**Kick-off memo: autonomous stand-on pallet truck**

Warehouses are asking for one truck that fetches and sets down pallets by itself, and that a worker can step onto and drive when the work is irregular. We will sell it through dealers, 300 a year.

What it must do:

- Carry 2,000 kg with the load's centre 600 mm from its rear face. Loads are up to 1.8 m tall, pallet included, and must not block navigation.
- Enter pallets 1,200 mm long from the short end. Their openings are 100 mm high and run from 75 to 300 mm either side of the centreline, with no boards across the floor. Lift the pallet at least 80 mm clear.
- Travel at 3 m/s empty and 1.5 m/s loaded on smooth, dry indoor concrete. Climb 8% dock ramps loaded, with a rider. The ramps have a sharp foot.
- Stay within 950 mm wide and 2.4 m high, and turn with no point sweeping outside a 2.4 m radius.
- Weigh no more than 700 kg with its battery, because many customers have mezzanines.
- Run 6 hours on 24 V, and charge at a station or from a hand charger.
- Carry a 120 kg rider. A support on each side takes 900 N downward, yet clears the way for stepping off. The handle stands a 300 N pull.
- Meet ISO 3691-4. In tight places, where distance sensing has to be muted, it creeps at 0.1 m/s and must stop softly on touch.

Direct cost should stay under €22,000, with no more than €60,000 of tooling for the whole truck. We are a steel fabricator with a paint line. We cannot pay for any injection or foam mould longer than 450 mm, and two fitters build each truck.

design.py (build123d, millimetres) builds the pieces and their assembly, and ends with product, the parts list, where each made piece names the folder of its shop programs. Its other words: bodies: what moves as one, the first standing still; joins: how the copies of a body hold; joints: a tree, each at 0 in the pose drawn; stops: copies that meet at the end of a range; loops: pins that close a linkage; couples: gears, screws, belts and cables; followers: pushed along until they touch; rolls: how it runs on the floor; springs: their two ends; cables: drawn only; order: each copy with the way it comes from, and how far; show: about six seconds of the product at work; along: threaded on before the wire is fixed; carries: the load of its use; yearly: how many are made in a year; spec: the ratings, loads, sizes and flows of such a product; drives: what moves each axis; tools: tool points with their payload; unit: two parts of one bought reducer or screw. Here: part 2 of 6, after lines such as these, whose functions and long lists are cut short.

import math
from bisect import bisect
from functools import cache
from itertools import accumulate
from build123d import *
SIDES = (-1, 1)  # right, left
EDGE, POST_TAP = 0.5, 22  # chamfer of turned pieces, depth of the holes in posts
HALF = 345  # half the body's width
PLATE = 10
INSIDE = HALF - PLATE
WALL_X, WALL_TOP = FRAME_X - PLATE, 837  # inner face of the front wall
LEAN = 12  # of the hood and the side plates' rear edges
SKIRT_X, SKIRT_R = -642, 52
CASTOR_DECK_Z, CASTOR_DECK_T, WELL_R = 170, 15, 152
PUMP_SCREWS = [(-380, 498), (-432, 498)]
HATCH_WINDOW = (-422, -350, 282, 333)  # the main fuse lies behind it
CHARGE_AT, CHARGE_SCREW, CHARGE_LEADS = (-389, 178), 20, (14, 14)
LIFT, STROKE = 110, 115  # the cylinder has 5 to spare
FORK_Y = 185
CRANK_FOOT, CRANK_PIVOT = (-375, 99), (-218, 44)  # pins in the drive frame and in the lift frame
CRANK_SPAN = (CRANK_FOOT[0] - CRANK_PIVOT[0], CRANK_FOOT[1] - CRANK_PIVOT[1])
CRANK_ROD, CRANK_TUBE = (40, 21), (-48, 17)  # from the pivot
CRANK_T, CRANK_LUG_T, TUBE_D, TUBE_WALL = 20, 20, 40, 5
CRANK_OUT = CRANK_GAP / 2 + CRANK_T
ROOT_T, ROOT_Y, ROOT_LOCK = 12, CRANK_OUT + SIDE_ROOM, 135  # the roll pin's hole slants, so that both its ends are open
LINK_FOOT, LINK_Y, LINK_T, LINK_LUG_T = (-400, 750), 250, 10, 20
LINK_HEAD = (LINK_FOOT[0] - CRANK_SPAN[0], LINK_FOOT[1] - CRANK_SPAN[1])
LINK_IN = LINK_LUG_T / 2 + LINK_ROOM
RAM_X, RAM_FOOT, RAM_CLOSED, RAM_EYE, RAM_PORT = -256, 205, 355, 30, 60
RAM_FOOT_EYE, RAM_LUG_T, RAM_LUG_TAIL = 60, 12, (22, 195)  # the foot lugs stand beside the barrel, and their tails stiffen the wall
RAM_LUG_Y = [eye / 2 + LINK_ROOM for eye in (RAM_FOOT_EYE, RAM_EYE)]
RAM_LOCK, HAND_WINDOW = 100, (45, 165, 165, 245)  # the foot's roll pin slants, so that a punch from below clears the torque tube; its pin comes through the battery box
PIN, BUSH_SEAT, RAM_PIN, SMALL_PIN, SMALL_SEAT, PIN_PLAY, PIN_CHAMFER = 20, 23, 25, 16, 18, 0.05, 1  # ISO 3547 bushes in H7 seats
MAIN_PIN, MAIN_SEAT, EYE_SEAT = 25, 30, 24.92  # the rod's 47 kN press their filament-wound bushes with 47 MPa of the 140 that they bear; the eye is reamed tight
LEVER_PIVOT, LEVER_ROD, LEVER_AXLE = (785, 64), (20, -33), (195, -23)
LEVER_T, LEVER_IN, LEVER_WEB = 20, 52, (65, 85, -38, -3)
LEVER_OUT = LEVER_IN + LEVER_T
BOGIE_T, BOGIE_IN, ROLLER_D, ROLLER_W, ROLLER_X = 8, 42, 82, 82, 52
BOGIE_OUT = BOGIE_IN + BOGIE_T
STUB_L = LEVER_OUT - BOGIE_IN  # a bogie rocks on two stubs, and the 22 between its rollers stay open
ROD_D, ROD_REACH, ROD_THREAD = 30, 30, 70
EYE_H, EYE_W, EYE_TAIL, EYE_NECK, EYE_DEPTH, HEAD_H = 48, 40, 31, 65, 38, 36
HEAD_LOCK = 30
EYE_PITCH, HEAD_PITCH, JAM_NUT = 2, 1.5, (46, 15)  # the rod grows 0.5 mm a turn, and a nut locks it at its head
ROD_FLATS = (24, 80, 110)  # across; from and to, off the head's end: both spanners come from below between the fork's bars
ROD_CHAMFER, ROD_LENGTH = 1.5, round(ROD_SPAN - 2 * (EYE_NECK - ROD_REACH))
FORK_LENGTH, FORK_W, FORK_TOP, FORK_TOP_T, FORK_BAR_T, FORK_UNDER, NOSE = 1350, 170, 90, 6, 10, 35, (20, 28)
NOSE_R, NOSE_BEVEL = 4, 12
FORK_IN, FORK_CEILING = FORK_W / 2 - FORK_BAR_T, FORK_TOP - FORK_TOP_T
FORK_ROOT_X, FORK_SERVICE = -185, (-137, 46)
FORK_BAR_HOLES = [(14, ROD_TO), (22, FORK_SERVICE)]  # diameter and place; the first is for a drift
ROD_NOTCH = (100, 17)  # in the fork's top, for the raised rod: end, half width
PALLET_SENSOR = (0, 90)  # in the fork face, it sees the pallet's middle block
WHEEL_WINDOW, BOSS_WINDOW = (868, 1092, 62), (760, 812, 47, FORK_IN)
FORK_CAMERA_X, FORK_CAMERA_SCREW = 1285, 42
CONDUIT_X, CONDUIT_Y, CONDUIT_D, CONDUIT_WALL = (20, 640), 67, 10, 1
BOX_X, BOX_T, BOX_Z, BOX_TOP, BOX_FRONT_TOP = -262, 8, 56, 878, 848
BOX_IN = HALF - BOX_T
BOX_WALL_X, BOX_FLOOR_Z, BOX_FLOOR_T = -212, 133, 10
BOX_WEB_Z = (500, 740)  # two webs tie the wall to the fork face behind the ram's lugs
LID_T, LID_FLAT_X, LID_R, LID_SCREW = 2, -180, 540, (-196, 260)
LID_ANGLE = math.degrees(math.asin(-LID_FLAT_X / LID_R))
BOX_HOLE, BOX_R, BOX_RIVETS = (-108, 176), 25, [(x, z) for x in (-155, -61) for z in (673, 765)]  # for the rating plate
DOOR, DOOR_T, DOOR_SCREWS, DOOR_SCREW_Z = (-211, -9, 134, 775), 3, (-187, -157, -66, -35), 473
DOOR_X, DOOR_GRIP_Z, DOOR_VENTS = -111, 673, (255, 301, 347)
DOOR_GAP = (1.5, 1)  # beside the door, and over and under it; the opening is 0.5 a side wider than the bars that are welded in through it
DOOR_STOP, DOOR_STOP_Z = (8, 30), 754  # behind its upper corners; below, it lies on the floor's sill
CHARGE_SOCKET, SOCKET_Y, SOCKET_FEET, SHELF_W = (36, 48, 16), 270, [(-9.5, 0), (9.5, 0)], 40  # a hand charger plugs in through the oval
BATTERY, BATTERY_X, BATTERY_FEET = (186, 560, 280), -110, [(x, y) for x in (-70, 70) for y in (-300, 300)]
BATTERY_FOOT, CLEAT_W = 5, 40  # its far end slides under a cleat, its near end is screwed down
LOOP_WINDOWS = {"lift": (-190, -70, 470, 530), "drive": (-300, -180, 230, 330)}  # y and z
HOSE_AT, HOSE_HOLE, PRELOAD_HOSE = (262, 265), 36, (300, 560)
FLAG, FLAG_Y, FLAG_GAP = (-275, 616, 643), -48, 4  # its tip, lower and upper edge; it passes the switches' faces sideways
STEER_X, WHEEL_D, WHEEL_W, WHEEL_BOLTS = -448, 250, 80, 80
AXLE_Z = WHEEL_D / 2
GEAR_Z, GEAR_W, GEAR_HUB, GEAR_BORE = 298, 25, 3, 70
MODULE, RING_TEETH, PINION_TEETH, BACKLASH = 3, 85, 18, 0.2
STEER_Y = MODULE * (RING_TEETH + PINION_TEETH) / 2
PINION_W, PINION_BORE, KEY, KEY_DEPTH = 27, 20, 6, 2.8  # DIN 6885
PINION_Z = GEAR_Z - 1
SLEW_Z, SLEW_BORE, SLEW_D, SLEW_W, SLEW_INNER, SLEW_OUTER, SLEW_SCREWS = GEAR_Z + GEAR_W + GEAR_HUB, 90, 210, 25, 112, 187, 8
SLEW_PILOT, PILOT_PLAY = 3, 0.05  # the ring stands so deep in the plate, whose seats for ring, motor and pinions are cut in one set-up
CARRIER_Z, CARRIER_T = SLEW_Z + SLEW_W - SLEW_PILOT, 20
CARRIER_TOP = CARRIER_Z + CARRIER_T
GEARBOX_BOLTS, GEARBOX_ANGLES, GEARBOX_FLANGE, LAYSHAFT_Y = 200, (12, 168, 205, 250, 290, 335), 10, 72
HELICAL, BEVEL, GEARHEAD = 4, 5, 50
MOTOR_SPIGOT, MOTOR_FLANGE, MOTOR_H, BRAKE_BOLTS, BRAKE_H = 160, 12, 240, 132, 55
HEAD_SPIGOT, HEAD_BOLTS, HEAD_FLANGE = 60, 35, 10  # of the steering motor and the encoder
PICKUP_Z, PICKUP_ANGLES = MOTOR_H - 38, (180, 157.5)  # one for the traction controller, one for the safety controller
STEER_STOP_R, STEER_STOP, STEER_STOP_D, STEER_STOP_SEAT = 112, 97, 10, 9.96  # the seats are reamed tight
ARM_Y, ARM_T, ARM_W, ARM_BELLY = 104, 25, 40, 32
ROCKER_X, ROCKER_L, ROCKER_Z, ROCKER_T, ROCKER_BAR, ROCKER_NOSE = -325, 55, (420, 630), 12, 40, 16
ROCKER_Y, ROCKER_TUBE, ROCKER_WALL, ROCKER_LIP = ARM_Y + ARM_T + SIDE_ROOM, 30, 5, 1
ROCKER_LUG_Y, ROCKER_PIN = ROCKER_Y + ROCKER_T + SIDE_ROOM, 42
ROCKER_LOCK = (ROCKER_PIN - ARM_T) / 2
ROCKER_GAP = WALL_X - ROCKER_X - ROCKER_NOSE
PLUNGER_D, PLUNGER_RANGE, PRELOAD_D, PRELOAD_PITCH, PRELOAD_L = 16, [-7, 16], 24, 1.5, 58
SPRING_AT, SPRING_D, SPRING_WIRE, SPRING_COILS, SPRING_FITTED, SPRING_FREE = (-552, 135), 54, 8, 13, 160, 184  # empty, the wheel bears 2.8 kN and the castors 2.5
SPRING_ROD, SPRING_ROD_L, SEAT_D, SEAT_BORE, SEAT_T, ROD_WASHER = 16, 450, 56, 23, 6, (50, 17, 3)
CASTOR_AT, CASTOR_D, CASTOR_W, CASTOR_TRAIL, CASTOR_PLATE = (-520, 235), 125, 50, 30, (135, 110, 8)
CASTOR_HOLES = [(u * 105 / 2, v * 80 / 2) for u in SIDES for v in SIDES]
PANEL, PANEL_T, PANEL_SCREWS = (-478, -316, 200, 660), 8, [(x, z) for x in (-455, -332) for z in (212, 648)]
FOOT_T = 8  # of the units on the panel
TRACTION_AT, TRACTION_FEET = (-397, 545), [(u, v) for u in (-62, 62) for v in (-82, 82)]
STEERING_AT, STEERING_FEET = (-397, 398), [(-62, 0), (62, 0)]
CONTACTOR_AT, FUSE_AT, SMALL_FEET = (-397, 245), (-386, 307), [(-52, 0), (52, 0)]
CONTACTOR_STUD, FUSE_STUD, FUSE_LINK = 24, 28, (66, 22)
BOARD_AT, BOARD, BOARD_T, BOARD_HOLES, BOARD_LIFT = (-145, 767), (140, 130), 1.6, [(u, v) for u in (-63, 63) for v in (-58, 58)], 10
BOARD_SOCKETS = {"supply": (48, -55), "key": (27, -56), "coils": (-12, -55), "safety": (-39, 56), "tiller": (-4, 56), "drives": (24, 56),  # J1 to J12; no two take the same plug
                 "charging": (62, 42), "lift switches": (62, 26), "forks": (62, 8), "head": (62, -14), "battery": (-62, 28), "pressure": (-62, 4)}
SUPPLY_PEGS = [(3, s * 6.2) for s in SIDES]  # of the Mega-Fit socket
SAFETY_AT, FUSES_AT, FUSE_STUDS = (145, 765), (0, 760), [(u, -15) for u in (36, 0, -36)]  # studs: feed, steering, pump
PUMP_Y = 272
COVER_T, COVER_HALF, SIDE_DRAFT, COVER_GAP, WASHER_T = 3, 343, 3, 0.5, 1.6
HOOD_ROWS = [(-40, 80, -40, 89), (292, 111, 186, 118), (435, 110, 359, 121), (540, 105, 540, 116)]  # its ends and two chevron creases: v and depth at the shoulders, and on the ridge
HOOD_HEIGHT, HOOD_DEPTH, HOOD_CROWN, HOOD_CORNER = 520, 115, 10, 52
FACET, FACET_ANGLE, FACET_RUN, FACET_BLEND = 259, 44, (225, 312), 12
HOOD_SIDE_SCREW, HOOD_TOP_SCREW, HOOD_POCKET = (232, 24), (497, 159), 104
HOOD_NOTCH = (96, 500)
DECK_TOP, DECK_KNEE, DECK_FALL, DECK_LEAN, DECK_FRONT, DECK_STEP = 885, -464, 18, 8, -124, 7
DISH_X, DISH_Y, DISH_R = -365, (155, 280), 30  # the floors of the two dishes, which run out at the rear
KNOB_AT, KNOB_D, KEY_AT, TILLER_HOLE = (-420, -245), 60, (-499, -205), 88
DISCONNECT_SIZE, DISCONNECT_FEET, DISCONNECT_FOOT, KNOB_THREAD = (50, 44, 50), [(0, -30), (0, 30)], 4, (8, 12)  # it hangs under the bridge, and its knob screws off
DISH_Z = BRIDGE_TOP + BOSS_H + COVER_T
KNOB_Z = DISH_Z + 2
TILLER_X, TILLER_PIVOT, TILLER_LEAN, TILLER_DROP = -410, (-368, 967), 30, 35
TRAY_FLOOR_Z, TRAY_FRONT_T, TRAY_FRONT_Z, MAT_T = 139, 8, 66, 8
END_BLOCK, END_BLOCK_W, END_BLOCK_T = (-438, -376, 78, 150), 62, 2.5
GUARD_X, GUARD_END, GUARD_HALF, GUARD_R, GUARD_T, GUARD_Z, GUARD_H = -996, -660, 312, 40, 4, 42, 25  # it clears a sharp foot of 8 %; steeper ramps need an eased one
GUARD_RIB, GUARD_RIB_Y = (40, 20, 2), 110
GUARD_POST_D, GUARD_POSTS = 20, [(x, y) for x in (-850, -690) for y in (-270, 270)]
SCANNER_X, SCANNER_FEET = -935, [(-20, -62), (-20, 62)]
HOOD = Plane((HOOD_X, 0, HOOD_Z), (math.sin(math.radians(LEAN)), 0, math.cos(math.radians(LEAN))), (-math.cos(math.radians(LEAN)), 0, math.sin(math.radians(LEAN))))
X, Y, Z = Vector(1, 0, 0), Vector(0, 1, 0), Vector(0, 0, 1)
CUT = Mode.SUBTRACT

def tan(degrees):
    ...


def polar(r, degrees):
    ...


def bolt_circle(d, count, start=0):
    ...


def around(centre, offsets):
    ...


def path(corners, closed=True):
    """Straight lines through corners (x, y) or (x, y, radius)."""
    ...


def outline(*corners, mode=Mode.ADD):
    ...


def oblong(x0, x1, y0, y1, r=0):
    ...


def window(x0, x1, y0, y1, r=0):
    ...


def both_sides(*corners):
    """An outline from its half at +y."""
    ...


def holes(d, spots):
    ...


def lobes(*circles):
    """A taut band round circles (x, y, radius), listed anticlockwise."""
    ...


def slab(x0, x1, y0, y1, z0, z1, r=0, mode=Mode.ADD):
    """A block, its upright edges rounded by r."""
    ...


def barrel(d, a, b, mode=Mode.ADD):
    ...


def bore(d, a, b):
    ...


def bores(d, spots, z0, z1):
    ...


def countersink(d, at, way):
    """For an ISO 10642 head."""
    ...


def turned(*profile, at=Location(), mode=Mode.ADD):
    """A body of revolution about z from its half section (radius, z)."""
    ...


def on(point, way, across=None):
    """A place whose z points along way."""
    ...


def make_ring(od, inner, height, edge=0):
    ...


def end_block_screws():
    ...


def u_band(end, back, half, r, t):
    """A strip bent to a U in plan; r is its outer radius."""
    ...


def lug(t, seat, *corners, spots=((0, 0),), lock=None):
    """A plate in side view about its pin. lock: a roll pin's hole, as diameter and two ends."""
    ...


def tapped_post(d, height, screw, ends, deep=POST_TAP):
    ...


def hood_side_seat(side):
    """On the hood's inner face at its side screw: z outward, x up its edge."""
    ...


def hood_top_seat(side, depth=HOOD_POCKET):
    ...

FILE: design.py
@cache
def make_end_block():
    """Guards the end of the safety edge and its lead."""
    (x0, x1, z0, z1), t = END_BLOCK, END_BLOCK_T
    web = x0 + 28
    with BuildPart() as block:
        with BuildSketch(Plane.XY.offset(z0)):
            outline((x1, 0), (web, 0, 2 * t), (web, t - END_BLOCK_W, t), (x0, t - END_BLOCK_W), (x0, -END_BLOCK_W), (web + t, -END_BLOCK_W, 2 * t), (web + t, -t, t), (x1, -t))
        extrude(amount=z1 - z0)
        for x, z in end_block_screws():
            bore(5.5, (x, 0, z), (x, -t, z))
    return block.part


def make_guard_rim():
    with BuildPart() as rim:
        with BuildSketch():
            outline(*u_band(GUARD_END, GUARD_X, GUARD_HALF, GUARD_R, GUARD_T))
        extrude(amount=GUARD_H)
    return rim.part


def make_guard_plate():
    with BuildPart() as plate:
        with BuildSketch():
            outline(*both_sides((GUARD_END, GUARD_HALF - GUARD_T), (GUARD_X + GUARD_T, GUARD_HALF - GUARD_T, GUARD_R - GUARD_T)))
        extrude(amount=GUARD_T)
    return plate.part


@cache
def make_guard_rib():
    w, h, t = GUARD_RIB
    with BuildPart() as rib:
        with BuildSketch(Plane.YZ):
            RectangleRounded(w, h, 1.5 * t)
            RectangleRounded(w - 2 * t, h - 2 * t, 0.5 * t, mode=CUT)
        extrude(amount=GUARD_END - GUARD_X - GUARD_T)
    return rib.part


@cache
def make_guard_post():
    return tapped_post(GUARD_POST_D, TRAY_FLOOR_Z - GUARD_Z - GUARD_T, 8, ends=(1,))


# ---------------------------------------------------------------- lift frame

def lid_curve(drop):
    """Points on the lid's underside or top: end of the flat, middle and end of the roll."""
    return [(LID_FLAT_X + (LID_R - drop) * math.sin(a), BOX_TOP - LID_R + (LID_R - drop) * math.cos(a)) for a in (math.radians(LID_ANGLE * k / 2) for k in range(3))]


def box_side(side):
    top = lid_curve(0)
    with BuildPart() as plate:
        with BuildSketch(Plane.XZ):
            with BuildLine():
                Polyline(top[2], (0, BOX_Z), (BOX_X, BOX_Z), (BOX_X, BOX_TOP), top[0])
                ThreePointArc(*top)
            make_face()
            fillet(vertices().group_by(Axis.X)[0].sort_by(Axis.Y)[0], BOX_R)
            if side > 0:
                window(DOOR[0] - DOOR_GAP[0], DOOR[1] + DOOR_GAP[0], DOOR[2] - DOOR_GAP[1], DOOR[3] + DOOR_GAP[1], 4)
            else:
                holes(30, [BOX_HOLE])
                holes(4, BOX_RIVETS)
        extrude(amount=side * BOX_T)
    return plate.part


def make_right_box_side():
    return box_side(-1)


def make_left_box_side():
    return box_side(1)


def make_fork_face():
    with BuildPart() as face:
        with BuildSketch(Plane.YZ):
            outline(*oblong(-BOX_IN, BOX_IN, BOX_Z, BOX_FRONT_TOP - 4))
            for s in SIDES:
                window(s * FORK_Y - FORK_W / 2, s * FORK_Y + FORK_W / 2, 0, FORK_TOP)
                window(s * FORK_Y - ROD_NOTCH[1], s * FORK_Y + ROD_NOTCH[1], 0, FORK_TOP + 4, 3)
            holes(18, [PALLET_SENSOR])
        extrude(amount=-BOX_T)
    return face.part


def make_box_wall():
    with BuildPart() as wall:
        with BuildSketch(Plane.YZ):
            outline(*oblong(-BOX_IN, BOX_IN, BOX_FLOOR_Z, BOX_TOP - LID_T))
            window(*LOOP_WINDOWS["lift"], 20)
            window(*HAND_WINDOW, 15)
        extrude(amount=-BOX_T)
    return wall.part


@cache
def make_box_web():
    with BuildPart() as web:
        with BuildSketch(Plane.XZ):
            outline(*oblong(BOX_WALL_X, -BOX_T, *BOX_WEB_Z))
        extrude(amount=BOX_T / 2, both=True)
    return web.part


def make_lift_flag():
    (tip, low, high), root = FLAG, BOX_WALL_X - BOX_T
    with BuildPart() as flag:
        with BuildSketch(Plane.XZ):
            outline((root, low), (root, high), (tip, high, 3), (tip, low, 3))
        extrude(amount=-BOX_T)
    return flag.part


def battery_screws():
    return [(BATTERY_X + x, y) for x, y in BATTERY_FEET if y > 0]


def make_battery_cleat():
    with BuildPart() as cleat:
        slab(-60, 60, 0, CLEAT_W, 0, BOX_T)
    return cleat.part


@cache
def make_door_stop():
    return square_bar(*DOOR_STOP)


def make_box_floor():
    """Its sill reaches into the door's opening, so that the battery slides out level."""
    with BuildPart() as floor:
        with BuildSketch():
            outline(*oblong(BOX_WALL_X, -BOX_T, -BOX_IN, BOX_IN))
            outline(*oblong(DOOR[0] + 4, DOOR[1] - 4, BOX_IN, HALF - DOOR_T))
            holes(8, battery_screws())
        extrude(amount=BOX_FLOOR_T)
    return floor.part


def make_battery_lid():
    top, under = lid_curve(0), lid_curve(LID_T)
    with BuildPart() as lid:
        with BuildSketch(Plane.XZ):
            with BuildLine():
                Polyline(under[0], (BOX_X, BOX_TOP - LID_T), (BOX_X, BOX_TOP), top[0])
                ThreePointArc(*top)
                Line(top[2], under[2])
                ThreePointArc(*under)
            make_face()
        extrude(amount=BOX_IN - 1, both=True)
        bores(6.6, [(LID_SCREW[0], s * LID_SCREW[1]) for s in SIDES], BOX_TOP - LID_T, BOX_TOP)
    return lid.part


@cache
def make_lid_tab():
    with BuildPart() as tab:
        with BuildSketch():
            outline(*both_sides((BOX_WALL_X - LID_SCREW[0], 16), (12, 16, 6)))
            holes(6, [(0, 0)])
        extrude(amount=-BOX_T)
    return tab.part


def make_battery_door():
    with BuildPart() as door:
        with BuildSketch(Plane.XZ):
            outline(*oblong(*DOOR, 3))
            outline(*((DOOR_X + u, DOOR_GRIP_Z + v, r) for u, v, r in ((88, 0, 10), (0, 26, 180), (-88, 0, 10), (0, -26, 180))), mode=CUT)  # an oval of 125 x 37
            with Locations(*((DOOR_X, z) for z in DOOR_VENTS)):
                SlotOverall(124, 14, mode=CUT)
            holes(5.5, [(x, DOOR_SCREW_Z) for x in DOOR_SCREWS])
        extrude(amount=DOOR_T)
    return door.part


def make_door_bar():
    """Lies above the battery, which slides out under it."""
    with BuildPart() as bar:
        with BuildSketch(Plane.XZ):
            outline(*oblong(BOX_WALL_X, -BOX_T, DOOR_SCREW_Z - 15, DOOR_SCREW_Z + 15))
            holes(5, [(x, DOOR_SCREW_Z) for x in DOOR_SCREWS])
        extrude(amount=BOX_T)
    return bar.part


def make_socket_shelf():
    with BuildPart() as shelf:
        with BuildSketch():
            outline(*oblong(BOX_WALL_X - DOOR_X, -BOX_T - DOOR_X, -SHELF_W / 2, SHELF_W / 2))
            holes(3, SOCKET_FEET)
        extrude(amount=-BOX_T)
    return shelf.part


def make_charge_socket():
    x, y, z = CHARGE_SOCKET
    with BuildPart() as plug:
        slab(-x / 2, x / 2, -y / 2, y / 2, 0, z, 2)
        for s in SIDES:
            slab(*sorted((s, s * (x / 2 - 2))), y / 2 - 16, y / 2, 2, z - 2, mode=CUT)
        bores(3.6, SOCKET_FEET, 0, z)
    return plug.part


@cache
def make_fork_top():
    with BuildPart() as top:
        with BuildSketch():
            outline(*oblong(-BOX_T, FORK_LENGTH - NOSE[0], -FORK_W / 2, FORK_W / 2))
            x0, x1, half = WHEEL_WINDOW
            outline(*both_sides((x0, half - 16, 8), (x0 + 30, half, 20), (x1 - 30, half, 20), (x1, half - 16, 8)), mode=CUT)
            x0, x1, y0, y1 = BOSS_WINDOW
            window(x0, x1, y0, y1, 4)
            window(x0, x1, -y1, -y0, 4)
            window(-2 * FORK_W, ROD_NOTCH[0], -ROD_NOTCH[1], ROD_NOTCH[1], 12)
            holes(5, [(LEVER_PIVOT[0], s * (FORK_IN + FORK_BAR_T / 2)) for s in SIDES])  # for a punch
        extrude(amount=FORK_TOP_T)
    return top.part


@cache
def make_fork_bar():
    tip = FORK_LENGTH - NOSE[0]
    with BuildPart() as bar:
        with BuildSketch(Plane.XZ):
            outline((FORK_ROOT_X, BOX_FLOOR_Z), (FORK_ROOT_X, 22, 20), (-100, 22, 20), (-80, FORK_UNDER, 20), (640, FORK_UNDER, 200), (745, 15, 200), (885, 15, 200), (1040, 30, 200),
                    (tip - 6, 30), (tip - 6, FORK_TOP - NOSE[1]), (tip, FORK_TOP - NOSE[1]), (tip, FORK_CEILING), (-BOX_T, FORK_CEILING), (-BOX_T, BOX_FLOOR_Z))
            holes(MAIN_PIN, [LEVER_PIVOT])
            for d, spot in FORK_BAR_HOLES:
                holes(d, [spot])
        extrude(amount=FORK_BAR_T / 2, both=True)
        bores(5, [(LEVER_PIVOT[0], 0)], 0, FORK_CEILING)
    return bar.part


@cache
def make_fork_nose():
    with BuildPart() as nose:
        with BuildSketch(Plane.XZ):
            outline((0, 0, NOSE_R), (0, -NOSE[1], NOSE_R), (NOSE[0], -NOSE[1], NOSE_R), (NOSE[0], -NOSE_BEVEL), (NOSE[0] - NOSE_BEVEL, 0))
        extrude(amount=FORK_W / 2, both=True)
    return nose.part


@cache
def make_conduit():
    return make_ring(CONDUIT_D, CONDUIT_D - 2 * CONDUIT_WALL, CONDUIT_X[1] - CONDUIT_X[0])


@cache
def make_root_lug():
    up, ahead = BOX_FLOOR_Z - CRANK_PIVOT[1], -BOX_T - CRANK_PIVOT[0]
    return lug(ROOT_T, MAIN_PIN, (-26, -26, 25), (40, -26, 40), (ahead, 10), (ahead, up), (0, up), (0, 37, 10), (-26, 11, 15), lock=(6, polar(-50, ROOT_LOCK), polar(50, ROOT_LOCK)))


@cache
def make_lift_link_lug():
    reach = BOX_WALL_X - BOX_T - LINK_HEAD[0]
    return lug(LINK_LUG_T, BUSH_SEAT, (-23, -23, 22), (reach, -40), (reach, 40), (-23, 23, 22))


@cache
def make_ram_head_lug():
    reach = BOX_WALL_X - BOX_T - RAM_X
    return lug(RAM_LUG_T, RAM_PIN, (-26, -26, 20), (12, -26, 10), (reach, -50), (reach, 170), (reach - 6, 170), (14, 36, 8), (-26, 36, 20), lock=(6, (0, -40), (0, 40)))

# ---------------------------------------------------------------- lift linkage

@cache
def make_crank_cheek():
    with BuildPart() as cheek:
        with BuildSketch(Plane.XZ):
            lobes((0, 0, 26), (*CRANK_ROD, 25), (*CRANK_TUBE, 34))
            lobes((*CRANK_TUBE, 34), (*CRANK_SPAN, 24))
            holes(MAIN_SEAT, [(0, 0), CRANK_ROD])
            holes(BUSH_SEAT, [CRANK_SPAN])
            holes(TUBE_D + 0.4, [CRANK_TUBE])
        extrude(amount=CRANK_T / 2, both=True)
    return cheek.part


def make_torque_tube():
    return make_ring(TUBE_D, TUBE_D - 2 * TUBE_WALL, 2 * (FORK_Y + CRANK_OUT))


@cache
def make_upper_link():
    far = (-CRANK_SPAN[0], -CRANK_SPAN[1])
    with BuildPart() as link:
        with BuildSketch(Plane.XZ):
            lobes((0, 0, 20), (*far, 20))
            holes(PIN, [(0, 0), far])
        extrude(amount=LINK_T / 2, both=True)
        for x, z in ((0, 0), far):
            bores(5, [(x, 0)], z - 30, z + 30)
    return link.part


def eye_outline(height, r=0):
    return [(EYE_NECK, height / 2), *((-EYE_TAIL, s * height / 2, r)[:3 if r else 2] for s in (1, -1)), (EYE_NECK, -height / 2)]


def rod_end(width, corners, seat, pitch, locks=()):
    """Sawn from flat bar: the pin lies along y, the rod goes in from +x."""
    drill = ROD_D - pitch
    with BuildPart() as eye:
        with BuildSketch(Plane.XZ):
            outline(*corners)
            holes(seat, [(0, 0)])
        extrude(amount=width / 2, both=True)
        turned(*oblong(0, ROD_D / 2, 0, EYE_DEPTH)[:3], (drill / 2, EYE_DEPTH), (0, EYE_DEPTH + drill / 2 / tan(59)), at=on((EYE_NECK, 0, 0), -X), mode=CUT)
        bores(5, [(0, y) for y in locks], -EYE_H, EYE_H)
    return eye.part


@cache
def make_rod_eye():
    return rod_end(EYE_W, eye_outline(EYE_H, EYE_H / 2 - 1), EYE_SEAT, EYE_PITCH)


@cache
def make_rod_head():
    return rod_end(2 * LEVER_IN - 4, eye_outline(HEAD_H), MAIN_PIN, HEAD_PITCH, [HEAD_LOCK])


@cache
def make_pull_rod():
    r, (across, near, far) = ROD_D / 2, ROD_FLATS
    with BuildPart() as rod:
        turned((0, 0), (r - ROD_CHAMFER, 0), (r, ROD_CHAMFER), (r, ROD_LENGTH - ROD_CHAMFER), (r - ROD_CHAMFER, ROD_LENGTH), (0, ROD_LENGTH))
        for s in SIDES:
            slab(-r, r, *sorted((s * across / 2, s * ROD_D)), ROD_LENGTH - far, ROD_LENGTH - near, mode=CUT)
    return rod.part


@cache
def make_lever_cheek():
    with BuildPart() as cheek:
        with BuildSketch(Plane.XZ):
            lobes((0, 0, 24), (*LEVER_ROD, 23))
            outline((7, 21), (LEVER_ROD[0], LEVER_ROD[1] - 23), (LEVER_AXLE[0], LEVER_AXLE[1] - 23), (LEVER_AXLE[0], LEVER_AXLE[1] + 23), (60, 4))
            with Locations(LEVER_AXLE):
                Circle(23)
            holes(MAIN_SEAT, [(0, 0), LEVER_ROD])
            holes(PIN, [LEVER_AXLE])
        extrude(amount=LEVER_T / 2, both=True)
        bores(5, [(LEVER_AXLE[0], 0)], LEVER_AXLE[1] - 30, LEVER_AXLE[1] + 30)
    return cheek.part


@cache
def make_lever_web():
    with BuildPart() as web:
        slab(*LEVER_WEB[:2], -LEVER_IN, LEVER_IN, *LEVER_WEB[2:])
    return web.part


@cache
def make_bogie_plate():
    spots = [(k * ROLLER_X, 0) for k in SIDES]
    with BuildPart() as plate:
        with BuildSketch(Plane.XZ):
            SlotCenterToCenter(2 * ROLLER_X, 38)
            holes(PIN, spots)
            holes(BUSH_SEAT, [(0, 0)])
        extrude(amount=BOGIE_T / 2, both=True)
        bores(4, spots, -20, 20)
    return plate.part


def link_pin(d, half, cross):
    """Along z about its middle. cross: (d, z) of roll pin holes along y."""
    r = (d - PIN_PLAY) / 2
    with BuildPart() as pin:
        turned((0, -half), (r - PIN_CHAMFER, -half), (r, PIN_CHAMFER - half), (r, half - PIN_CHAMFER), (r - PIN_CHAMFER, half), (0, half))
        for hole, z in cross:
            bore(hole, (0, -d, z), (0, d, z))
    return pin.part


@cache
def make_crank_foot_pin():
    return link_pin(PIN, CRANK_OUT + 1, [(6, s * CRANK_LUG_T / 2) for s in SIDES])


@cache
def make_crank_pivot_pin():
    return link_pin(MAIN_PIN, ROOT_Y + ROOT_T + 2, [(6, s * (ROOT_Y + ROOT_T / 2)) for s in SIDES])


@cache
def make_link_pin():
    return link_pin(PIN, LINK_IN + LINK_T + 2, [(5, s * (LINK_IN + LINK_T / 2)) for s in SIDES])


def ram_pin(lug_y):
    return link_pin(RAM_PIN, lug_y + RAM_LUG_T + 2, [(6, lug_y + RAM_LUG_T / 2)])


def make_ram_foot_pin():
    return ram_pin(RAM_LUG_Y[0])


def make_ram_head_pin():
    return ram_pin(RAM_LUG_Y[1])


@cache
def make_rocker_pin():
    return link_pin(SMALL_PIN, ROCKER_PIN / 2, [(4, ROCKER_LOCK)])


@cache
def make_lever_shaft():
    return link_pin(MAIN_PIN, FORK_W / 2, [(5, FORK_IN + FORK_BAR_T / 2)])


@cache
def make_rod_eye_pin():
    return link_pin(MAIN_PIN, CRANK_OUT, [])


@cache
def make_rod_head_pin():
    return link_pin(MAIN_PIN, LEVER_OUT, [(5, HEAD_LOCK)])


@cache
def make_bogie_stub():
    return link_pin(PIN, STUB_L / 2, [(5, (STUB_L - LEVER_T) / 2)])


@cache
def make_roller_axle():
    return link_pin(PIN, BOGIE_OUT, [(4, s * (BOGIE_IN + BOGIE_T / 2)) for s in SIDES])


@cache
def make_roller():
    r, w, seat = ROLLER_D / 2, ROLLER_W / 2, 46.98 / 2  # for 6204, 47 N7
    with BuildPart() as roller:
        turned((seat, -w), (r, -w, 5), (r, w, 5), (seat, w), (seat, w - 14), (20, w - 14), (20, 14 - w), (seat, 14 - w))
    return roller.part


# ---------------------------------------------------------------- drive unit; z is the steering axis

def head_bolts(side):
    return [(u * HEAD_BOLTS, side * STEER_Y + v * HEAD_BOLTS) for u in SIDES for v in SIDES]


def steer_stop_spots():
    return [polar(STEER_STOP_R, 180 + s * STEER_STOP) for s in SIDES]


def make_drive_plate():
    spring = SPRING_AT[0] - STEER_X
    with BuildPart() as plate:
        with BuildSketch():
            outline(*both_sides((108, 135, 12), (56, 135, 10), (52, 203, 12), (-52, 203, 12), (spring - 32, 166, 30), (spring - 32, 100, 40), (-116, 50, 40)))
            holes(MOTOR_SPIGOT, [(0, 0)])
            holes(HEAD_SPIGOT, [(0, s * STEER_Y) for s in SIDES])
            holes(8, bolt_circle(SLEW_OUTER, SLEW_SCREWS) + bolt_circle(SLEW_OUTER, 4, 22.5))
            holes(STEER_STOP_SEAT, steer_stop_spots())
            holes(6, head_bolts(-1) + head_bolts(1))
            holes(SEAT_BORE + 1, [(spring, s * SPRING_AT[1]) for s in SIDES])
        extrude(amount=CARRIER_T)
        bores(SLEW_D, [(0, 0)], 0, SLEW_PILOT)
    return plate.part


@cache
def make_guide_arm():
    """Widest at the lower pin, where the wheel's pull bends it most."""
    w, (low, top) = ARM_W / 2, (z - CARRIER_TOP for z in ROCKER_Z)
    return lug(ARM_T, SMALL_PIN, (-w, 0), (ARM_BELLY, 0), (ARM_BELLY, low + w), (w, top - w), (w, top + w, w - 1), (-w, top + w, w - 1), spots=[(0, low), (0, top)], lock=(4, (-30, 0), (ARM_BELLY, 0)))


@cache
def make_rocker_link():
    with BuildPart() as link:
        with BuildSketch(Plane.XZ):
            lobes((0, 0, ROCKER_TUBE / 2 + 4), (-6, ROCKER_BAR, 12), (-ROCKER_L, 0, SMALL_SEAT / 2 + 8))
            with Locations((0, ROCKER_BAR)):
                Circle(ROCKER_NOSE)
            holes(SMALL_SEAT, [(0, 0), (-ROCKER_L, 0)])
        extrude(amount=ROCKER_T / 2, both=True)
    return link.part


@cache
def make_rocker_tube():
    return make_ring(ROCKER_TUBE, ROCKER_TUBE - 2 * ROCKER_WALL, 2 * ROCKER_Y)


@cache
def make_preload_barrel():
    """Screwed into the front wall, whose inner face is z = 0."""
    r = PLUNGER_D / 2
    with BuildPart() as tube:
        barrel(PRELOAD_D, (0, 0, -PRELOAD_L), (0, 0, 0))
        hexagon(30, -PLATE - 8, -PLATE)
        turned((0, 0), (r + 0.03, 0), (r + 0.03, -14), (r + 1, -14), (r + 1, -44), (0, -44), mode=CUT)
    return tube.part


@cache
def make_preload_plunger():
    r = PLUNGER_D / 2
    with BuildPart() as plunger:
        turned((0, ROCKER_GAP), (r - EDGE, ROCKER_GAP), (r, ROCKER_GAP - EDGE), (r, -30), (r + 0.9, -30), (r + 0.9, -37), (0, -37))
    return plunger.part


def teeth(count, first):
    """Involute teeth, 20 degrees, the first one centred at that angle."""
    pitch = MODULE * count / 2
    base, root, tip = pitch * math.cos(math.radians(20)), pitch - 1.25 * MODULE, pitch + MODULE
    involute = lambda r: math.tan(a := math.acos(min(base / r, 1))) - a
    half = lambda r: math.degrees((math.pi * MODULE - BACKLASH) / (4 * pitch) + involute(pitch) - involute(r))
    foot = root + MODULE * (0.09 + 5.3 / count)  # where the hob's fillet meets the flank
    corner = math.degrees(1.2 * (foot - root) / root)
    radii = [foot + (tip - foot) * k / 5 for k in range(6)]
    edges = []
    for k in range(count):
        mid, step = first + 360 * k / count, 360 / count
        rising, falling = ([Vector(polar(r, mid + s * half(r))) for r in radii[::-s]] for s in SIDES)
        gap = mid + half(foot), mid + step - half(foot)
        floor = [falling[-1], *(Vector(polar(root, a)) for a in (gap[0] + corner, gap[1] - corner)), Vector(polar(foot, gap[1]))]
        way = floor[2] - floor[1]
        edges += [Edge.make_spline(rising), Edge.make_three_point_arc(rising[-1], polar(tip, mid), falling[0]), Edge.make_spline(falling),
                  Edge.make_tangent_arc(floor[1], -way, floor[0]), Edge.make_line(floor[1], floor[2]), Edge.make_tangent_arc(floor[2], way, floor[3])]
    add(Face(Wire(edges)))


def gearbox_bolts():
    return [polar(GEARBOX_BOLTS / 2, a) for a in GEARBOX_ANGLES]


def ring_gear_section():
    r, tip, top = GEAR_BORE / 2, MODULE * (RING_TEETH + 2) / 2, GEAR_W + GEAR_HUB
    return [(r + 1, 0), (tip, 0), (tip, GEAR_W), (68, GEAR_W), (68, top), (SLEW_BORE / 2 - 0.02, top), (SLEW_BORE / 2 - 0.02, top + 4), (SLEW_BORE / 2 - 1, top + 5), (r, top + 5), (r, 1)]


def make_ring_gear():
    with BuildPart() as gear:
        with BuildSketch():
            teeth(RING_TEETH, 0)
        extrude(amount=GEAR_W + GEAR_HUB + 5)
        turned(*((r + 1, z) if r > GEARBOX_BOLTS / 2 else (r, z) for r, z in ring_gear_section()), mode=Mode.INTERSECT)
        bores(10, gearbox_bolts(), 0, GEAR_W)
        bores(STEER_STOP_SEAT, [(-STEER_STOP_R, 0)], 0, GEAR_W)
        bores(9, bolt_circle(SLEW_INNER, SLEW_SCREWS), 0, GEAR_W + GEAR_HUB)
        for x, y in bolt_circle(SLEW_INNER, SLEW_SCREWS):
            countersink(8, (x, y, 0), Z)
    return gear.part


def pinion_section():
    r, tip = PINION_BORE / 2, MODULE * (PINION_TEETH + 2) / 2
    return [(r, 0), (tip, 0), (tip, PINION_W), (r + 0.5, PINION_W), (r, PINION_W - 0.5)]


@cache
def make_pinion():
    with BuildPart() as gear:
        with BuildSketch():
            teeth(PINION_TEETH, 0)
        extrude(amount=PINION_W)
        turned(*((r + 1, z) if r > PINION_BORE else (r, z) for r, z in pinion_section()), mode=Mode.INTERSECT)
        slab(0, PINION_BORE / 2 + KEY_DEPTH, -KEY / 2, KEY / 2, 0, PINION_W, mode=CUT)
    return gear.part


def pinion_turn(side):
    """Brings a gap of the pinion onto the nearest tooth of the ring gear."""
    step = 360 / RING_TEETH
    off = (side * 90 + step / 2) % step - step / 2
    return -side * 90 + 180 / PINION_TEETH + off * RING_TEETH / PINION_TEETH


def make_slew_outer():
    with BuildPart() as ring:
        r = (SLEW_D - PILOT_PLAY) / 2
        turned((74, 0), (r, 0), (r, SLEW_W - EDGE), (r - EDGE, SLEW_W), (74, SLEW_W))
        bores(9, bolt_circle(SLEW_OUTER, SLEW_SCREWS), 0, SLEW_W)
        bores(14, bolt_circle(SLEW_OUTER, SLEW_SCREWS), 0, 9)
        turned((73, 6), (80, SLEW_W / 2), (73, SLEW_W - 6), mode=CUT)
    return ring.part


def make_slew_inner():
    with BuildPart() as ring:
        turned((SLEW_BORE / 2, 0), (73.9, 0), (73.9, 7), (79.8, SLEW_W / 2), (73.9, SLEW_W - 7), (73.9, SLEW_W), (SLEW_BORE / 2, SLEW_W))
        bores(8, bolt_circle(SLEW_INNER, SLEW_SCREWS), 0, SLEW_W)
    return ring.part


AXLE = on((0, 0, AXLE_Z), Y)
LAYSHAFT = Pos(0, LAYSHAFT_Y, 0)
GEARBOX_TOP = GEAR_Z - GEARBOX_FLANGE


def make_gearbox_case():
    with BuildPart() as case:
        barrel(GEARBOX_BOLTS + 22, (0, 0, GEARBOX_TOP), (0, 0, GEAR_Z))
        barrel(GEAR_BORE - 0.05, (0, 0, GEAR_Z), (0, 0, GEAR_Z + 30))
        with BuildSketch(Plane.XY.offset(256)):
            lobes((0, 0, 40), (0, LAYSHAFT_Y, 66))
        extrude(amount=GEARBOX_TOP - 256)
        with BuildSketch(Plane.XZ.offset(-46)):
            lobes((0, AXLE_Z, 84), (0, 225, 46))
        extrude(amount=-58)
        with BuildSketch(Plane.XZ.offset(-104)):
            with Locations((0, AXLE_Z)):
                RegularPolygon(80, 8, rotation=22.5)
        extrude(amount=-8)
        for x, z in bolt_circle(140, 8, 22.5):
            barrel(10, (x, 112, AXLE_Z + z), (x, 117, AXLE_Z + z))
        barrel(92, (0, 12, AXLE_Z), (0, 46, AXLE_Z))
        turned((0, 12), (23, 12), (23, 18), (37.5, 18), (37.5, 38), (30, 38), (30, 54), (74, 54), (74, 92), (31, 92), (31, 108), (0, 108), at=AXLE, mode=CUT)
        turned((0, 172), (19, 172), (19, 205), (26, 205), (26, 220), (19, 220), (19, 243), (26, 243), (26, 262), (60, 262), (60, 284), (0, 284), at=LAYSHAFT, mode=CUT)
        turned((0, 262), (17, 262), (17, 284), (20.05, 284), (20.05, GEAR_Z + 30), (0, GEAR_Z + 30), mode=CUT)
        bores(11, gearbox_bolts(), GEARBOX_TOP, GEAR_Z)
    return case.part


def make_gearbox_input():
    pitch = LAYSHAFT_Y / (HELICAL + 1)
    with BuildPart() as pinion:
        turned((0, 263), (pitch - 0.1, 263), (pitch - 0.1, 284.1), (20, 284.1), (20, GEAR_Z + 32), (11, GEAR_Z + 32), (11, GEAR_Z), (0, GEAR_Z))
    return pinion.part


def make_gearbox_layshaft():
    pitch = LAYSHAFT_Y * HELICAL / (HELICAL + 1)
    with BuildPart() as shaft:
        turned((0, AXLE_Z + 50), (50 / BEVEL, AXLE_Z + 50), (70 / BEVEL, AXLE_Z + 70), (70 / BEVEL, 204.9), (12.45, 204.9), (12.45, 263), (pitch - 0.1, 263), (pitch - 0.1, 283), (0, 283))
    return shaft.part


def make_gearbox_output():
    with BuildPart() as shaft:
        turned((0, -14), (24.95, -14), (24.95, -4), (55, -4), (55, 10), (22.45, 10), (22.45, 78), (50, 78), (50, LAYSHAFT_Y + 50 / BEVEL + 0.3), (70, LAYSHAFT_Y + 70 / BEVEL + 0.3),
               (70, 91), (14.95, 91), (14.95, 107), (0, 107))
        bores(12, bolt_circle(WHEEL_BOLTS, 5), -4, 10)
    return shaft.part


def make_drive_wheel():
    r, w = WHEEL_D / 2, WHEEL_W / 2
    with BuildPart() as wheel:
        turned((25, -16), (80, -16, 6), (90, -w), (r, -w, 8), (r, w, 8), (92, w), (88, -4, 6), (25, -4))
        bores(13.5, bolt_circle(WHEEL_BOLTS, 5), -16, -4)
    return wheel.part


TERMINAL_BOX = Rot(0, 0, -22.5) * Pos(0, -87, MOTOR_H - 48)


def make_motor_housing():
    spigot = (MOTOR_SPIGOT - PILOT_PLAY) / 2
    with BuildPart() as housing:
        turned((0, -6), (spigot - EDGE, -6), (spigot, EDGE - 6), (spigot, 0), (102, 0), (102, MOTOR_FLANGE), (80, MOTOR_FLANGE), (80, MOTOR_H - 22, 8), (76, MOTOR_H - 14), (76, MOTOR_H), (0, MOTOR_H))
        with BuildSketch(Plane.XY.offset(MOTOR_FLANGE)):
            with Locations(*(Rot(0, 0, 11.25 * k) * Pos(85, 0) for k in range(32) if k % 8 != 2)):
                Rectangle(14, 4)
        extrude(amount=MOTOR_H - 48)
        with BuildSketch(TERMINAL_BOX):
            RectangleRounded(72, 34, 6)
        extrude(amount=22, both=True)
        turned((0, -6), (16, -6), (16, -2), (31, -2), (31, 14), (75, 14), (75, MOTOR_H - 30), (31, MOTOR_H - 30), (31, MOTOR_H - 14), (16, MOTOR_H - 14), (16, MOTOR_H), (0, MOTOR_H), mode=CUT)
        for angle in PICKUP_ANGLES:
            bore(12, (*polar(40, angle), PICKUP_Z), (*polar(100, angle), PICKUP_Z))
        bores(9, bolt_circle(SLEW_OUTER, 4, 22.5), 0, MOTOR_FLANGE)
        bores(6, bolt_circle(BRAKE_BOLTS, 3), MOTOR_H - 16, MOTOR_H)
    return housing.part


def make_motor_stator():
    with BuildPart() as stator:
        turned((50, 22), (70, 22, 8), (70, 48), (75, 48), (75, 168), (70, 168), (70, 192, 8), (50, 192), (50, 168), (45.5, 168), (45.5, 48), (50, 48))
    return stator.part


def make_motor_rotor():
    """Cage, shaft and toothed speed disc."""
    low = GEAR_Z + 2 - CARRIER_TOP
    with BuildPart() as rotor:
        turned((0, low), (11, low), (11, -20), (15, -20), (15, 14), (19, 14), (19, 36), (43, 36), (45, 48), (45, 168), (43, 180), (19, 180), (19, MOTOR_H - 42), (42, MOTOR_H - 42),
               (42, MOTOR_H - 34), (19, MOTOR_H - 34), (19, MOTOR_H - 30), (15, MOTOR_H - 30), (15, MOTOR_H), (10, MOTOR_H), (10, MOTOR_H + 26), (0, MOTOR_H + 26))
    return rotor.part


@cache
def make_speed_pickup():
    with BuildPart() as pickup:
        turned((0, 43), (6, 43), (6, 93), (9, 93), (9, 103), (0, 103))
    return pickup.part


def make_brake_body():
    with BuildPart() as brake:
        turned((60, 0), (75, 0), (75, BRAKE_H, 2), (22, BRAKE_H), (22, 9.2), (60, 9.2))
        bores(6.4, bolt_circle(BRAKE_BOLTS, 3), 0, BRAKE_H)
    return brake.part


def make_brake_disc():
    with BuildPart() as disc:
        turned((10, 0), (17, 0), (17, 0.1), (58, 0.1), (58, 9.1), (17, 9.1), (17, 22), (10, 22))
    return disc.part


def flanged_head(*profile):
    with BuildPart() as case:
        slab(-44, 44, -44, 44, 0, HEAD_FLANGE, 8)
        turned((12.05, -12), (HEAD_SPIGOT / 2 - 0.03, -12), (HEAD_SPIGOT / 2 - 0.03, 0), *profile, (0, 31), (16.05, 31), (16.05, 19), (12.05, 19))
        turned((0, -12), (12.05, -12), (12.05, 19), (0, 19), mode=CUT)
        bores(6.6, around((0, -STEER_Y), head_bolts(1)), 0, HEAD_FLANGE)
    return case.part


def make_steering_motor():
    return flanged_head((40, 0), (40, 84), (37, 86), (37, 92), (40, 94), (40, 196, 4), (30, 196), (30, 222, 4), (0, 222))


def make_steering_encoder():
    return flanged_head((30, 0), (30, 34), (29, 34), (29, 72, 3), (0, 72))


@cache
def make_head_shaft():
    low = PINION_Z - CARRIER_TOP
    with BuildPart() as shaft:
        turned((0, low + 0.5), (PINION_BORE / 2 - 0.01, low + 0.5), (PINION_BORE / 2 - 0.01, low + PINION_W), (12, low + PINION_W), (12, 19.1), (16, 19.1), (16, 30.9), (0, 30.9))
        slab(PINION_BORE / 2 - 3.5, PINION_BORE, 0.015 - KEY / 2, KEY / 2 - 0.015, low + 3, low + 23, mode=CUT)  # 6 P9
        bores(6, [(0, 0)], low, low + 20)
    return shaft.part


@cache
def make_key():
    with BuildPart() as key:
        slab(PINION_BORE / 2 - 3.5, PINION_BORE / 2 - 3.5 + KEY, -KEY / 2, KEY / 2, 3, 23)
    return key.part


def seat_section():
    pilot = SPRING_D / 2 - SPRING_WIRE - 1
    return [(pilot - 1, SEAT_T + 6), (pilot, SEAT_T + 5), (pilot, SEAT_T), (SEAT_D / 2, SEAT_T)]


@cache
def make_spring_seat():
    with BuildPart() as seat:
        turned((SEAT_D / 2, 0), (SEAT_BORE / 2, 0), (SEAT_BORE / 2, SEAT_T + 6), *seat_section())
    return seat.part


@cache
def make_spring():
    return make_ring(SPRING_D, SPRING_D - 2 * SPRING_WIRE, SPRING_FITTED)  # the room that its coils take


@cache
def make_castor_plate():
    top, (x, y, t) = CASTOR_DECK_Z, CASTOR_PLATE
    with BuildPart() as plate:
        slab(-x / 2, x / 2, -y / 2, y / 2, top - t, top, 10)
        turned((0, top - t), (44, top - t), (44, top - 22), (30.1, top - 22), (30.1, top - 14), (0, top - 14))
        bores(11, CASTOR_HOLES, top - t, top)
    return plate.part


@cache
def make_castor_fork():
    top, w = CASTOR_DECK_Z - 22.1, CASTOR_W / 2 + 1
    with BuildPart() as fork:
        with BuildSketch(Plane.XZ):
            outline((-36, top), (-36, top - 14), (CASTOR_TRAIL - 14, CASTOR_D / 2 - 18, 12), (CASTOR_TRAIL + 20, CASTOR_D / 2 - 18, 12), (44, top))
        extrude(amount=w + 6, both=True)
        slab(-60, 80, -w, w, 0, top - 10, mode=CUT)
        barrel(60, (0, 0, top), (0, 0, top + 8))
        barrel(15, (CASTOR_TRAIL, -w - 7, CASTOR_D / 2), (CASTOR_TRAIL, w + 7, CASTOR_D / 2))
    return fork.part


@cache
def make_castor_wheel():
    r, w = CASTOR_D / 2, CASTOR_W / 2
    with BuildPart() as wheel:
        turned((7.55, -w - 0.8), (22, -w - 0.8), (26, 8 - w), (44, 8 - w), (46, -w), (r, -w, 6), (r, w, 6), (46, w), (44, w - 8), (26, w - 8), (22, w + 0.8), (7.55, w + 0.8))
    return wheel.part


# ---------------------------------------------------------------- hydraulics and electrics

def make_cylinder_barrel():
    with BuildPart() as tube:
        turned((0, 29), (30, 29), (30, 300), (0, 300))
        barrel(50, (0, -RAM_FOOT_EYE / 2, 0), (0, RAM_FOOT_EYE / 2, 0))
        slab(-18, 18, -20, 20, 0, 30)
        barrel(26, (0, 0, RAM_PORT), (0, 44, RAM_PORT))  # G3/8 port with a hose-burst valve
        turned((0, 75), (25, 75), (25, 115 + STROKE), (15.05, 115 + STROKE), (15.05, 300), (0, 300), mode=CUT)
        bore(RAM_PIN, (0, -RAM_FOOT_EYE, 0), (0, RAM_FOOT_EYE, 0))
    return tube.part


def make_cylinder_ram():
    with BuildPart() as ram:
        turned((0, 75), (24.95, 75), (24.95, 115), (15, 115), (15, RAM_CLOSED - 18), (0, RAM_CLOSED - 18))
        barrel(50, (0, -RAM_EYE / 2, RAM_CLOSED), (0, RAM_EYE / 2, RAM_CLOSED))
        bore(RAM_PIN, (0, -RAM_EYE, RAM_CLOSED), (0, RAM_EYE, RAM_CLOSED))
    return ram.part


PUMP_AT = (sum(x for x, _ in PUMP_SCREWS) / 2, PUMP_Y, PUMP_SCREWS[0][1])


def make_power_pack():
    """Motor above, valve block, tank below."""
    with BuildPart() as pack:
        slab(-56, 56, -56, INSIDE - PUMP_Y, -30, 30, 6)
        turned((0, -230), (57, -230, 14), (57, -44), (52, -40), (52, 30), (56, 30), (56, 160, 6), (40, 172), (0, 172))
        barrel(32, (-56, -20, 0), (-100, -20, 0))  # lowering valve
        barrel(20, (-56, 14, 0), (-96, 14, 0))  # pressure sensor
        barrel(24, (-56, 44, 0), (-104, 44, 0))  # seated reducing valve of the preload: it has no way to the tank, and the plungers' oil returns to the lift
        slab(-24, 24, -84, -50, 110, 160, 6)  # pump contactor
        barrel(22, (56, -10, 0), (85, -10, 0))  # G3/8 outlet with its elbow
        barrel(18, (74, -10, 0), (74, -10, -28))
        barrel(16, (56, PRELOAD_HOSE[0] - PUMP_Y, 0), (82, PRELOAD_HOSE[0] - PUMP_Y, 0))  # its G1/8 outlet and elbow
        barrel(12, (74, PRELOAD_HOSE[0] - PUMP_Y, 0), (74, PRELOAD_HOSE[0] - PUMP_Y, 24))
        barrel(24, (-50, -30, -70), (-68, -41, -58))  # filler and breather
        for x, _ in PUMP_SCREWS:
            bore(10, (x - PUMP_AT[0], INSIDE - PUMP_Y - 22, 0), (x - PUMP_AT[0], INSIDE - PUMP_Y, 0))
    return pack.part


def make_battery():
    x, y, z = BATTERY
    with BuildPart() as pack:
        slab(-x / 2, x / 2, -y / 2, y / 2, 0, z, 8)
        slab(-80, 80, -y / 2 - 34, y / 2 + 34, 0, BATTERY_FOOT, 6)
        bores(9, BATTERY_FEET, 0, BATTERY_FOOT)
        slab(-20, 50, -170, -90, z, z + 20, 6)  # socket
        with BuildSketch(Plane.XY.offset(z / 2)):  # pull handle
            outline(*((u, y / 2 + 48 - v, *r) for v, u, *r in u_band(48, 0, 58, 24, 12)))
        extrude(amount=10, both=True)
    return pack.part


def make_panel():
    with BuildPart() as panel:
        with BuildSketch(Plane.XZ):
            outline(*oblong(*PANEL, 5))
            holes(6.6, PANEL_SCREWS)
            holes(5, panel_feet())
            window(*HATCH_WINDOW[:2], FUSE_AT[1] - 14, FUSE_AT[1] + 14, 4)
        extrude(amount=PANEL_T)
    return panel.part


def panel_feet():
    return around(TRACTION_AT, TRACTION_FEET) + around(STEERING_AT, STEERING_FEET) + around(CONTACTOR_AT, SMALL_FEET) + around(FUSE_AT, SMALL_FEET)


def footed_box(size, feet, hole=5.5, studs=(), foot=FOOT_T):
    """A case (x, y, height) on a base plate, with terminal studs on its lid."""
    x, y = (max(size[k] / 2, max(abs(f[k]) for f in feet) + 8) for k in (0, 1))
    with BuildPart() as box:
        slab(-x, x, -y, y, 0, foot, 4)
        slab(-size[0] / 2, size[0] / 2, -size[1] / 2, size[1] / 2, foot, size[2], 4)
        fillet(box.edges().group_by(Axis.Z)[-1], 2)
        for u, v in studs:
            barrel(16, (u, v, size[2]), (u, v, size[2] + 14))
        bores(hole, feet, 0, foot)
    return box.part


TRACTION_STUDS = {"B+": (-25, -58), "B-": (25, -58), "U": (-42, 50), "V": (0, 50), "W": (42, 50)}


def make_traction_controller():
    return footed_box((140, 148, 56), TRACTION_FEET, studs=TRACTION_STUDS.values())


def make_steering_controller():
    return footed_box((108, 76, 38), STEERING_FEET)


def make_contactor():
    return footed_box((86, 52, 58), SMALL_FEET, studs=bolt_circle(2 * CONTACTOR_STUD, 2))


def make_main_fuse():
    """The cables go on the holder's lid, and the link on its back, toward the hatch."""
    x, y = (size / 2 for size in FUSE_LINK)
    with BuildPart() as fuse:
        add(footed_box((86, 34, 34), SMALL_FEET, studs=bolt_circle(2 * FUSE_STUD, 2)))
        slab(-x, x, -y, y, -PANEL_T, 0, 3)
    return fuse.part


def make_branch_fuses():
    return footed_box((108, 76, 38), STEERING_FEET, studs=FUSE_STUDS)


def make_charge_contactor():
    return footed_box((86, 40, 44), SMALL_FEET, studs=bolt_circle(2 * FUSE_STUD, 2))


def make_safety_controller():
    return footed_box((108, 96, 60), STEERING_FEET)


def make_disconnect_body():
    """The bridge's underside is z = 0; the stem passes through bridge and deck."""
    (x, y, z), (d, length), shoulder, reach = DISCONNECT_SIZE, KNOB_THREAD, KNOB_Z - WALL_TOP, DISCONNECT_FEET[1][1] + 8
    with BuildPart() as switch:
        slab(-x / 2, x / 2, -y / 2, y / 2, -z, 0, 4)
        slab(-12, 12, -reach, reach, -DISCONNECT_FOOT, 0, 4)
        turned((0, 0), (8, 0), (8, shoulder), (d / 2, shoulder), (d / 2, shoulder + length - EDGE), (d / 2 - EDGE, shoulder + length), (0, shoulder + length))
        bores(5.5, DISCONNECT_FEET, -DISCONNECT_FOOT, 0)
    return switch.part


def make_disconnect_knob():
    r, deep = KNOB_THREAD[0] / 2, KNOB_THREAD[1] + 4
    with BuildPart() as knob:
        turned((r, 0), (9, 0), (9, 14, 4), (KNOB_D / 2, 14, 7), (KNOB_D / 2, 32, 9), (0, 32), (0, deep), (r, deep))
    return knob.part


def make_interface_board():
    with BuildPart() as board:
        with BuildSketch():
            Rectangle(*BOARD)
            holes(4.3, BOARD_HOLES)
            holes(3, around(BOARD_SOCKETS["supply"], SUPPLY_PEGS))
        extrude(amount=BOARD_T)
    return board.part


@cache
def make_proximity_switch(d, length):
    """It senses along +z from z = 0."""
    with BuildPart() as switch:
        turned((0, -length), (d / 2, -length), (d / 2, -EDGE), (d / 2 - EDGE, 0), (0, 0))
    return switch.part


def make_charge_contact():
    with BuildPart() as contact:
        slab(-29, 29, -20, 20, 0, 12, 2)
        bores(5.5, [(s * CHARGE_SCREW, 0) for s in SIDES], 0, 12)
        bores(10, [(s * CHARGE_SCREW, 0) for s in SIDES], 6, 12)
    return contact.part

def make_low_scanner():
    """Hangs under the platform and looks out between bumper and guard."""
    with BuildPart() as scanner:
        slab(-48, 50, -50, 50, -40, 0, 12)
        slab(-30, -10, -70, 70, -6, 0, 4)
        turned((0, -40), (38, -40), (45, -70), (45, -78, 3), (0, -78))
        bores(6.6, SCANNER_FEET, -6, 0)
    return scanner.part


@cache
def make_fork_camera():
    with BuildPart() as camera:
        slab(-20, 30, -32, 32, -30, 6, 4)
        slab(-10, 10, -FORK_CAMERA_SCREW - 9, FORK_CAMERA_SCREW + 9, -4, 0, 3)
        for s in SIDES:
            barrel(16, (30, s * 16, -19), (34, s * 16, -19))
        bores(6.6, [(0, s * FORK_CAMERA_SCREW) for s in SIDES], -4, 0)
    return camera.part


# ---------------------------------------------------------------- formed covers; each body is drawn less a wall t for the inside

def hood_section(v, shoulder, ridge_v, ridge, t, back=-30):
    """Round the hood at v; from the shoulders it runs to the ridge, which may lie lower."""
    side = lambda w: COVER_HALF - t - w * tan(SIDE_DRAFT)
    right, left = (Plane.YZ.offset(v) * path([(s * side(back), back), (s * side(shoulder - t), shoulder - t, HOOD_CORNER - t), (0, shoulder + HOOD_CROWN - t)], closed=False) for s in SIDES)
    (wall, corner), (far_wall, far_corner), peak = right.edges()[:2], left.edges()[:2], Vector(ridge_v, 0, ridge - t)
    return Wire([wall, corner, Edge.make_line(corner @ 1, peak), Edge.make_line(peak, far_corner @ 1), far_corner, far_wall, Edge.make_line(far_wall @ 0, wall @ 0)])


def facet_plane(side):
    """x runs up the hood, y out of its corner facet."""
    out = Vector(0, side * math.cos(math.radians(FACET_ANGLE)), math.sin(math.radians(FACET_ANGLE)))
    return Plane((0, 0, 0), X, X.cross(out))


def hood_body(t):
    with BuildPart() as hood:
        add(Solid.make_loft([hood_section(*row, t) for row in HOOD_ROWS], True))
        for s in SIDES:
            with BuildSketch(facet_plane(s)):
                outline((FACET_RUN[0] - 25 - t / 4, FACET + 54 - t), (FACET_RUN[1] - t / 4, FACET - t, 130 + t), (HOOD_HEIGHT + 60, FACET - t), (HOOD_HEIGHT + 60, FACET + 80))
            extrude(amount=400, both=True, mode=CUT)
            fillet(hood.edges(Select.NEW).sort_by(Axis.Z)[0], FACET_BLEND - t)  # it runs on round the facet's foot
            pocket = [hood_top_seat(s, HOOD_POCKET - t + h) * path(oblong(-16 - grow, 70, -15 - grow, 15 + grow, 5 + grow)) for h in (0, 20) for grow in [0.6 * t + h / 2]]
            add(HOOD.location.inverse() * Solid.make_loft(pocket, True), mode=CUT)
    return hood.part


def make_hood():
    with BuildPart() as hood:
        add(hood_body(0))
        add(hood_body(COVER_T), mode=CUT)
        with BuildSketch(Plane.XZ):
            outline((0, 0), (HOOD_HEIGHT, 0), (HOOD_HEIGHT, 150), (-150 * tan(LEAN), 150))
        extrude(amount=HALF, both=True, mode=Mode.INTERSECT)
        slab(HOOD_NOTCH[1], HOOD_HEIGHT + 20, -HOOD_NOTCH[0], HOOD_NOTCH[0], 0, 150, 10, CUT)
        for s in SIDES:
            bores(6.6, [(HOOD_TOP_SCREW[0], s * HOOD_TOP_SCREW[1])], HOOD_POCKET - 10, HOOD_POCKET + 5)
            seat = HOOD.location.inverse() * hood_side_seat(s)
            bore(9, (seat * Pos(0, 0, -2)).position, (seat * Pos(0, 0, 6)).position)
    return hood.part


DECK_V = HOOD_HEIGHT + 1.5  # the seam


def deck_section(rise, t):
    inset, c, s = t + rise * tan(DECK_LEAN), math.cos(math.radians(FACET_ANGLE)), math.sin(math.radians(FACET_ANGLE))
    side, depth = COVER_HALF - t - rise * tan(SIDE_DRAFT), HOOD_DEPTH + 1 - inset
    shoulder = depth - 0.75 * HOOD_CROWN + 1
    half = [(side, DECK_FRONT - 40), (side, (FACET - inset - side * c) / s, 14 - t), ((FACET - inset - shoulder * s) / c, shoulder, 14 - t)]
    return Plane.YZ.offset(DECK_V + rise) * path([*half, (0, depth + 2, 4000), *((-y, *rest) for y, *rest in reversed(half))])


def deck_dish(side, t):
    """Its walls slope at 45 degrees."""
    y0, y1 = sorted(side * y for y in DISH_Y)
    plans = [Pos(0, 0, DISH_Z - t + h) * path(oblong(SKIRT_X - grow, DISH_X + grow, y0 - grow, y1 + grow, DISH_R + grow)) for h in (0, 30) for grow in [h + t * tan(22.5)]]
    return Solid.make_loft(plans, True)


def deck_body(t):
    level = HOOD.location.inverse()
    roof = [(0, DECK_TOP - t), (DECK_KNEE, DECK_TOP - t, 120 - t), (DECK_KNEE - 200, DECK_TOP - t - 200 * tan(DECK_FALL)), (DECK_KNEE - 200, 1000), (0, 1000)]
    with BuildPart() as deck:
        add(Solid.make_loft([deck_section(rise, t) for rise in (-12, 170)], True))
        add(level * Solid.extrude(Plane.XZ.offset(400) * Face(path(roof)), Y * 800), mode=CUT)
        height = lambda edge: (HOOD.location * Pos(edge.center())).position.Z
        fillet([e for e in deck.edges() if min(v.X for v in e.vertices()) > DECK_V + 30 and e.center().Z > DECK_FRONT - 39 and height(e) > DECK_TOP - 45
                and (abs(e.center().Y) > 1 or e.center().Z > 90)], 8 - t)
        for s in SIDES:
            add(level * deck_dish(s, t), mode=CUT)
        rear = [(e, abs(p.Y), p.Z - DISH_Z + t) for e in deck.edges() for p in [(HOOD.location * Pos(e.center())).position] if p.X < DISH_X - 85]
        fillet([e for e, y, h in rear if h > 1 and abs(y - h - DISH_Y[1] - t * tan(22.5)) < 0.5 or abs(h) < 0.01 and DISH_Y[0] + 2 < y < DISH_Y[1] - 2], 6 - t)  # where the dishes' floors and outer walls run out
        boss = [level * Pos(TILLER_X + 10, 0, DECK_TOP - t + h) * path(oblong(inset - 100, 92 - inset, inset - 118, 118 - inset, 40 - inset)) for h in (-20, DECK_STEP) for inset in [0.3 * t + 1.5 * h]]
        add(Solid.make_loft(boss, True) & Solid.make_loft([deck_section(rise, t + 5) for rise in (-12, 170)], True))
    return deck.part
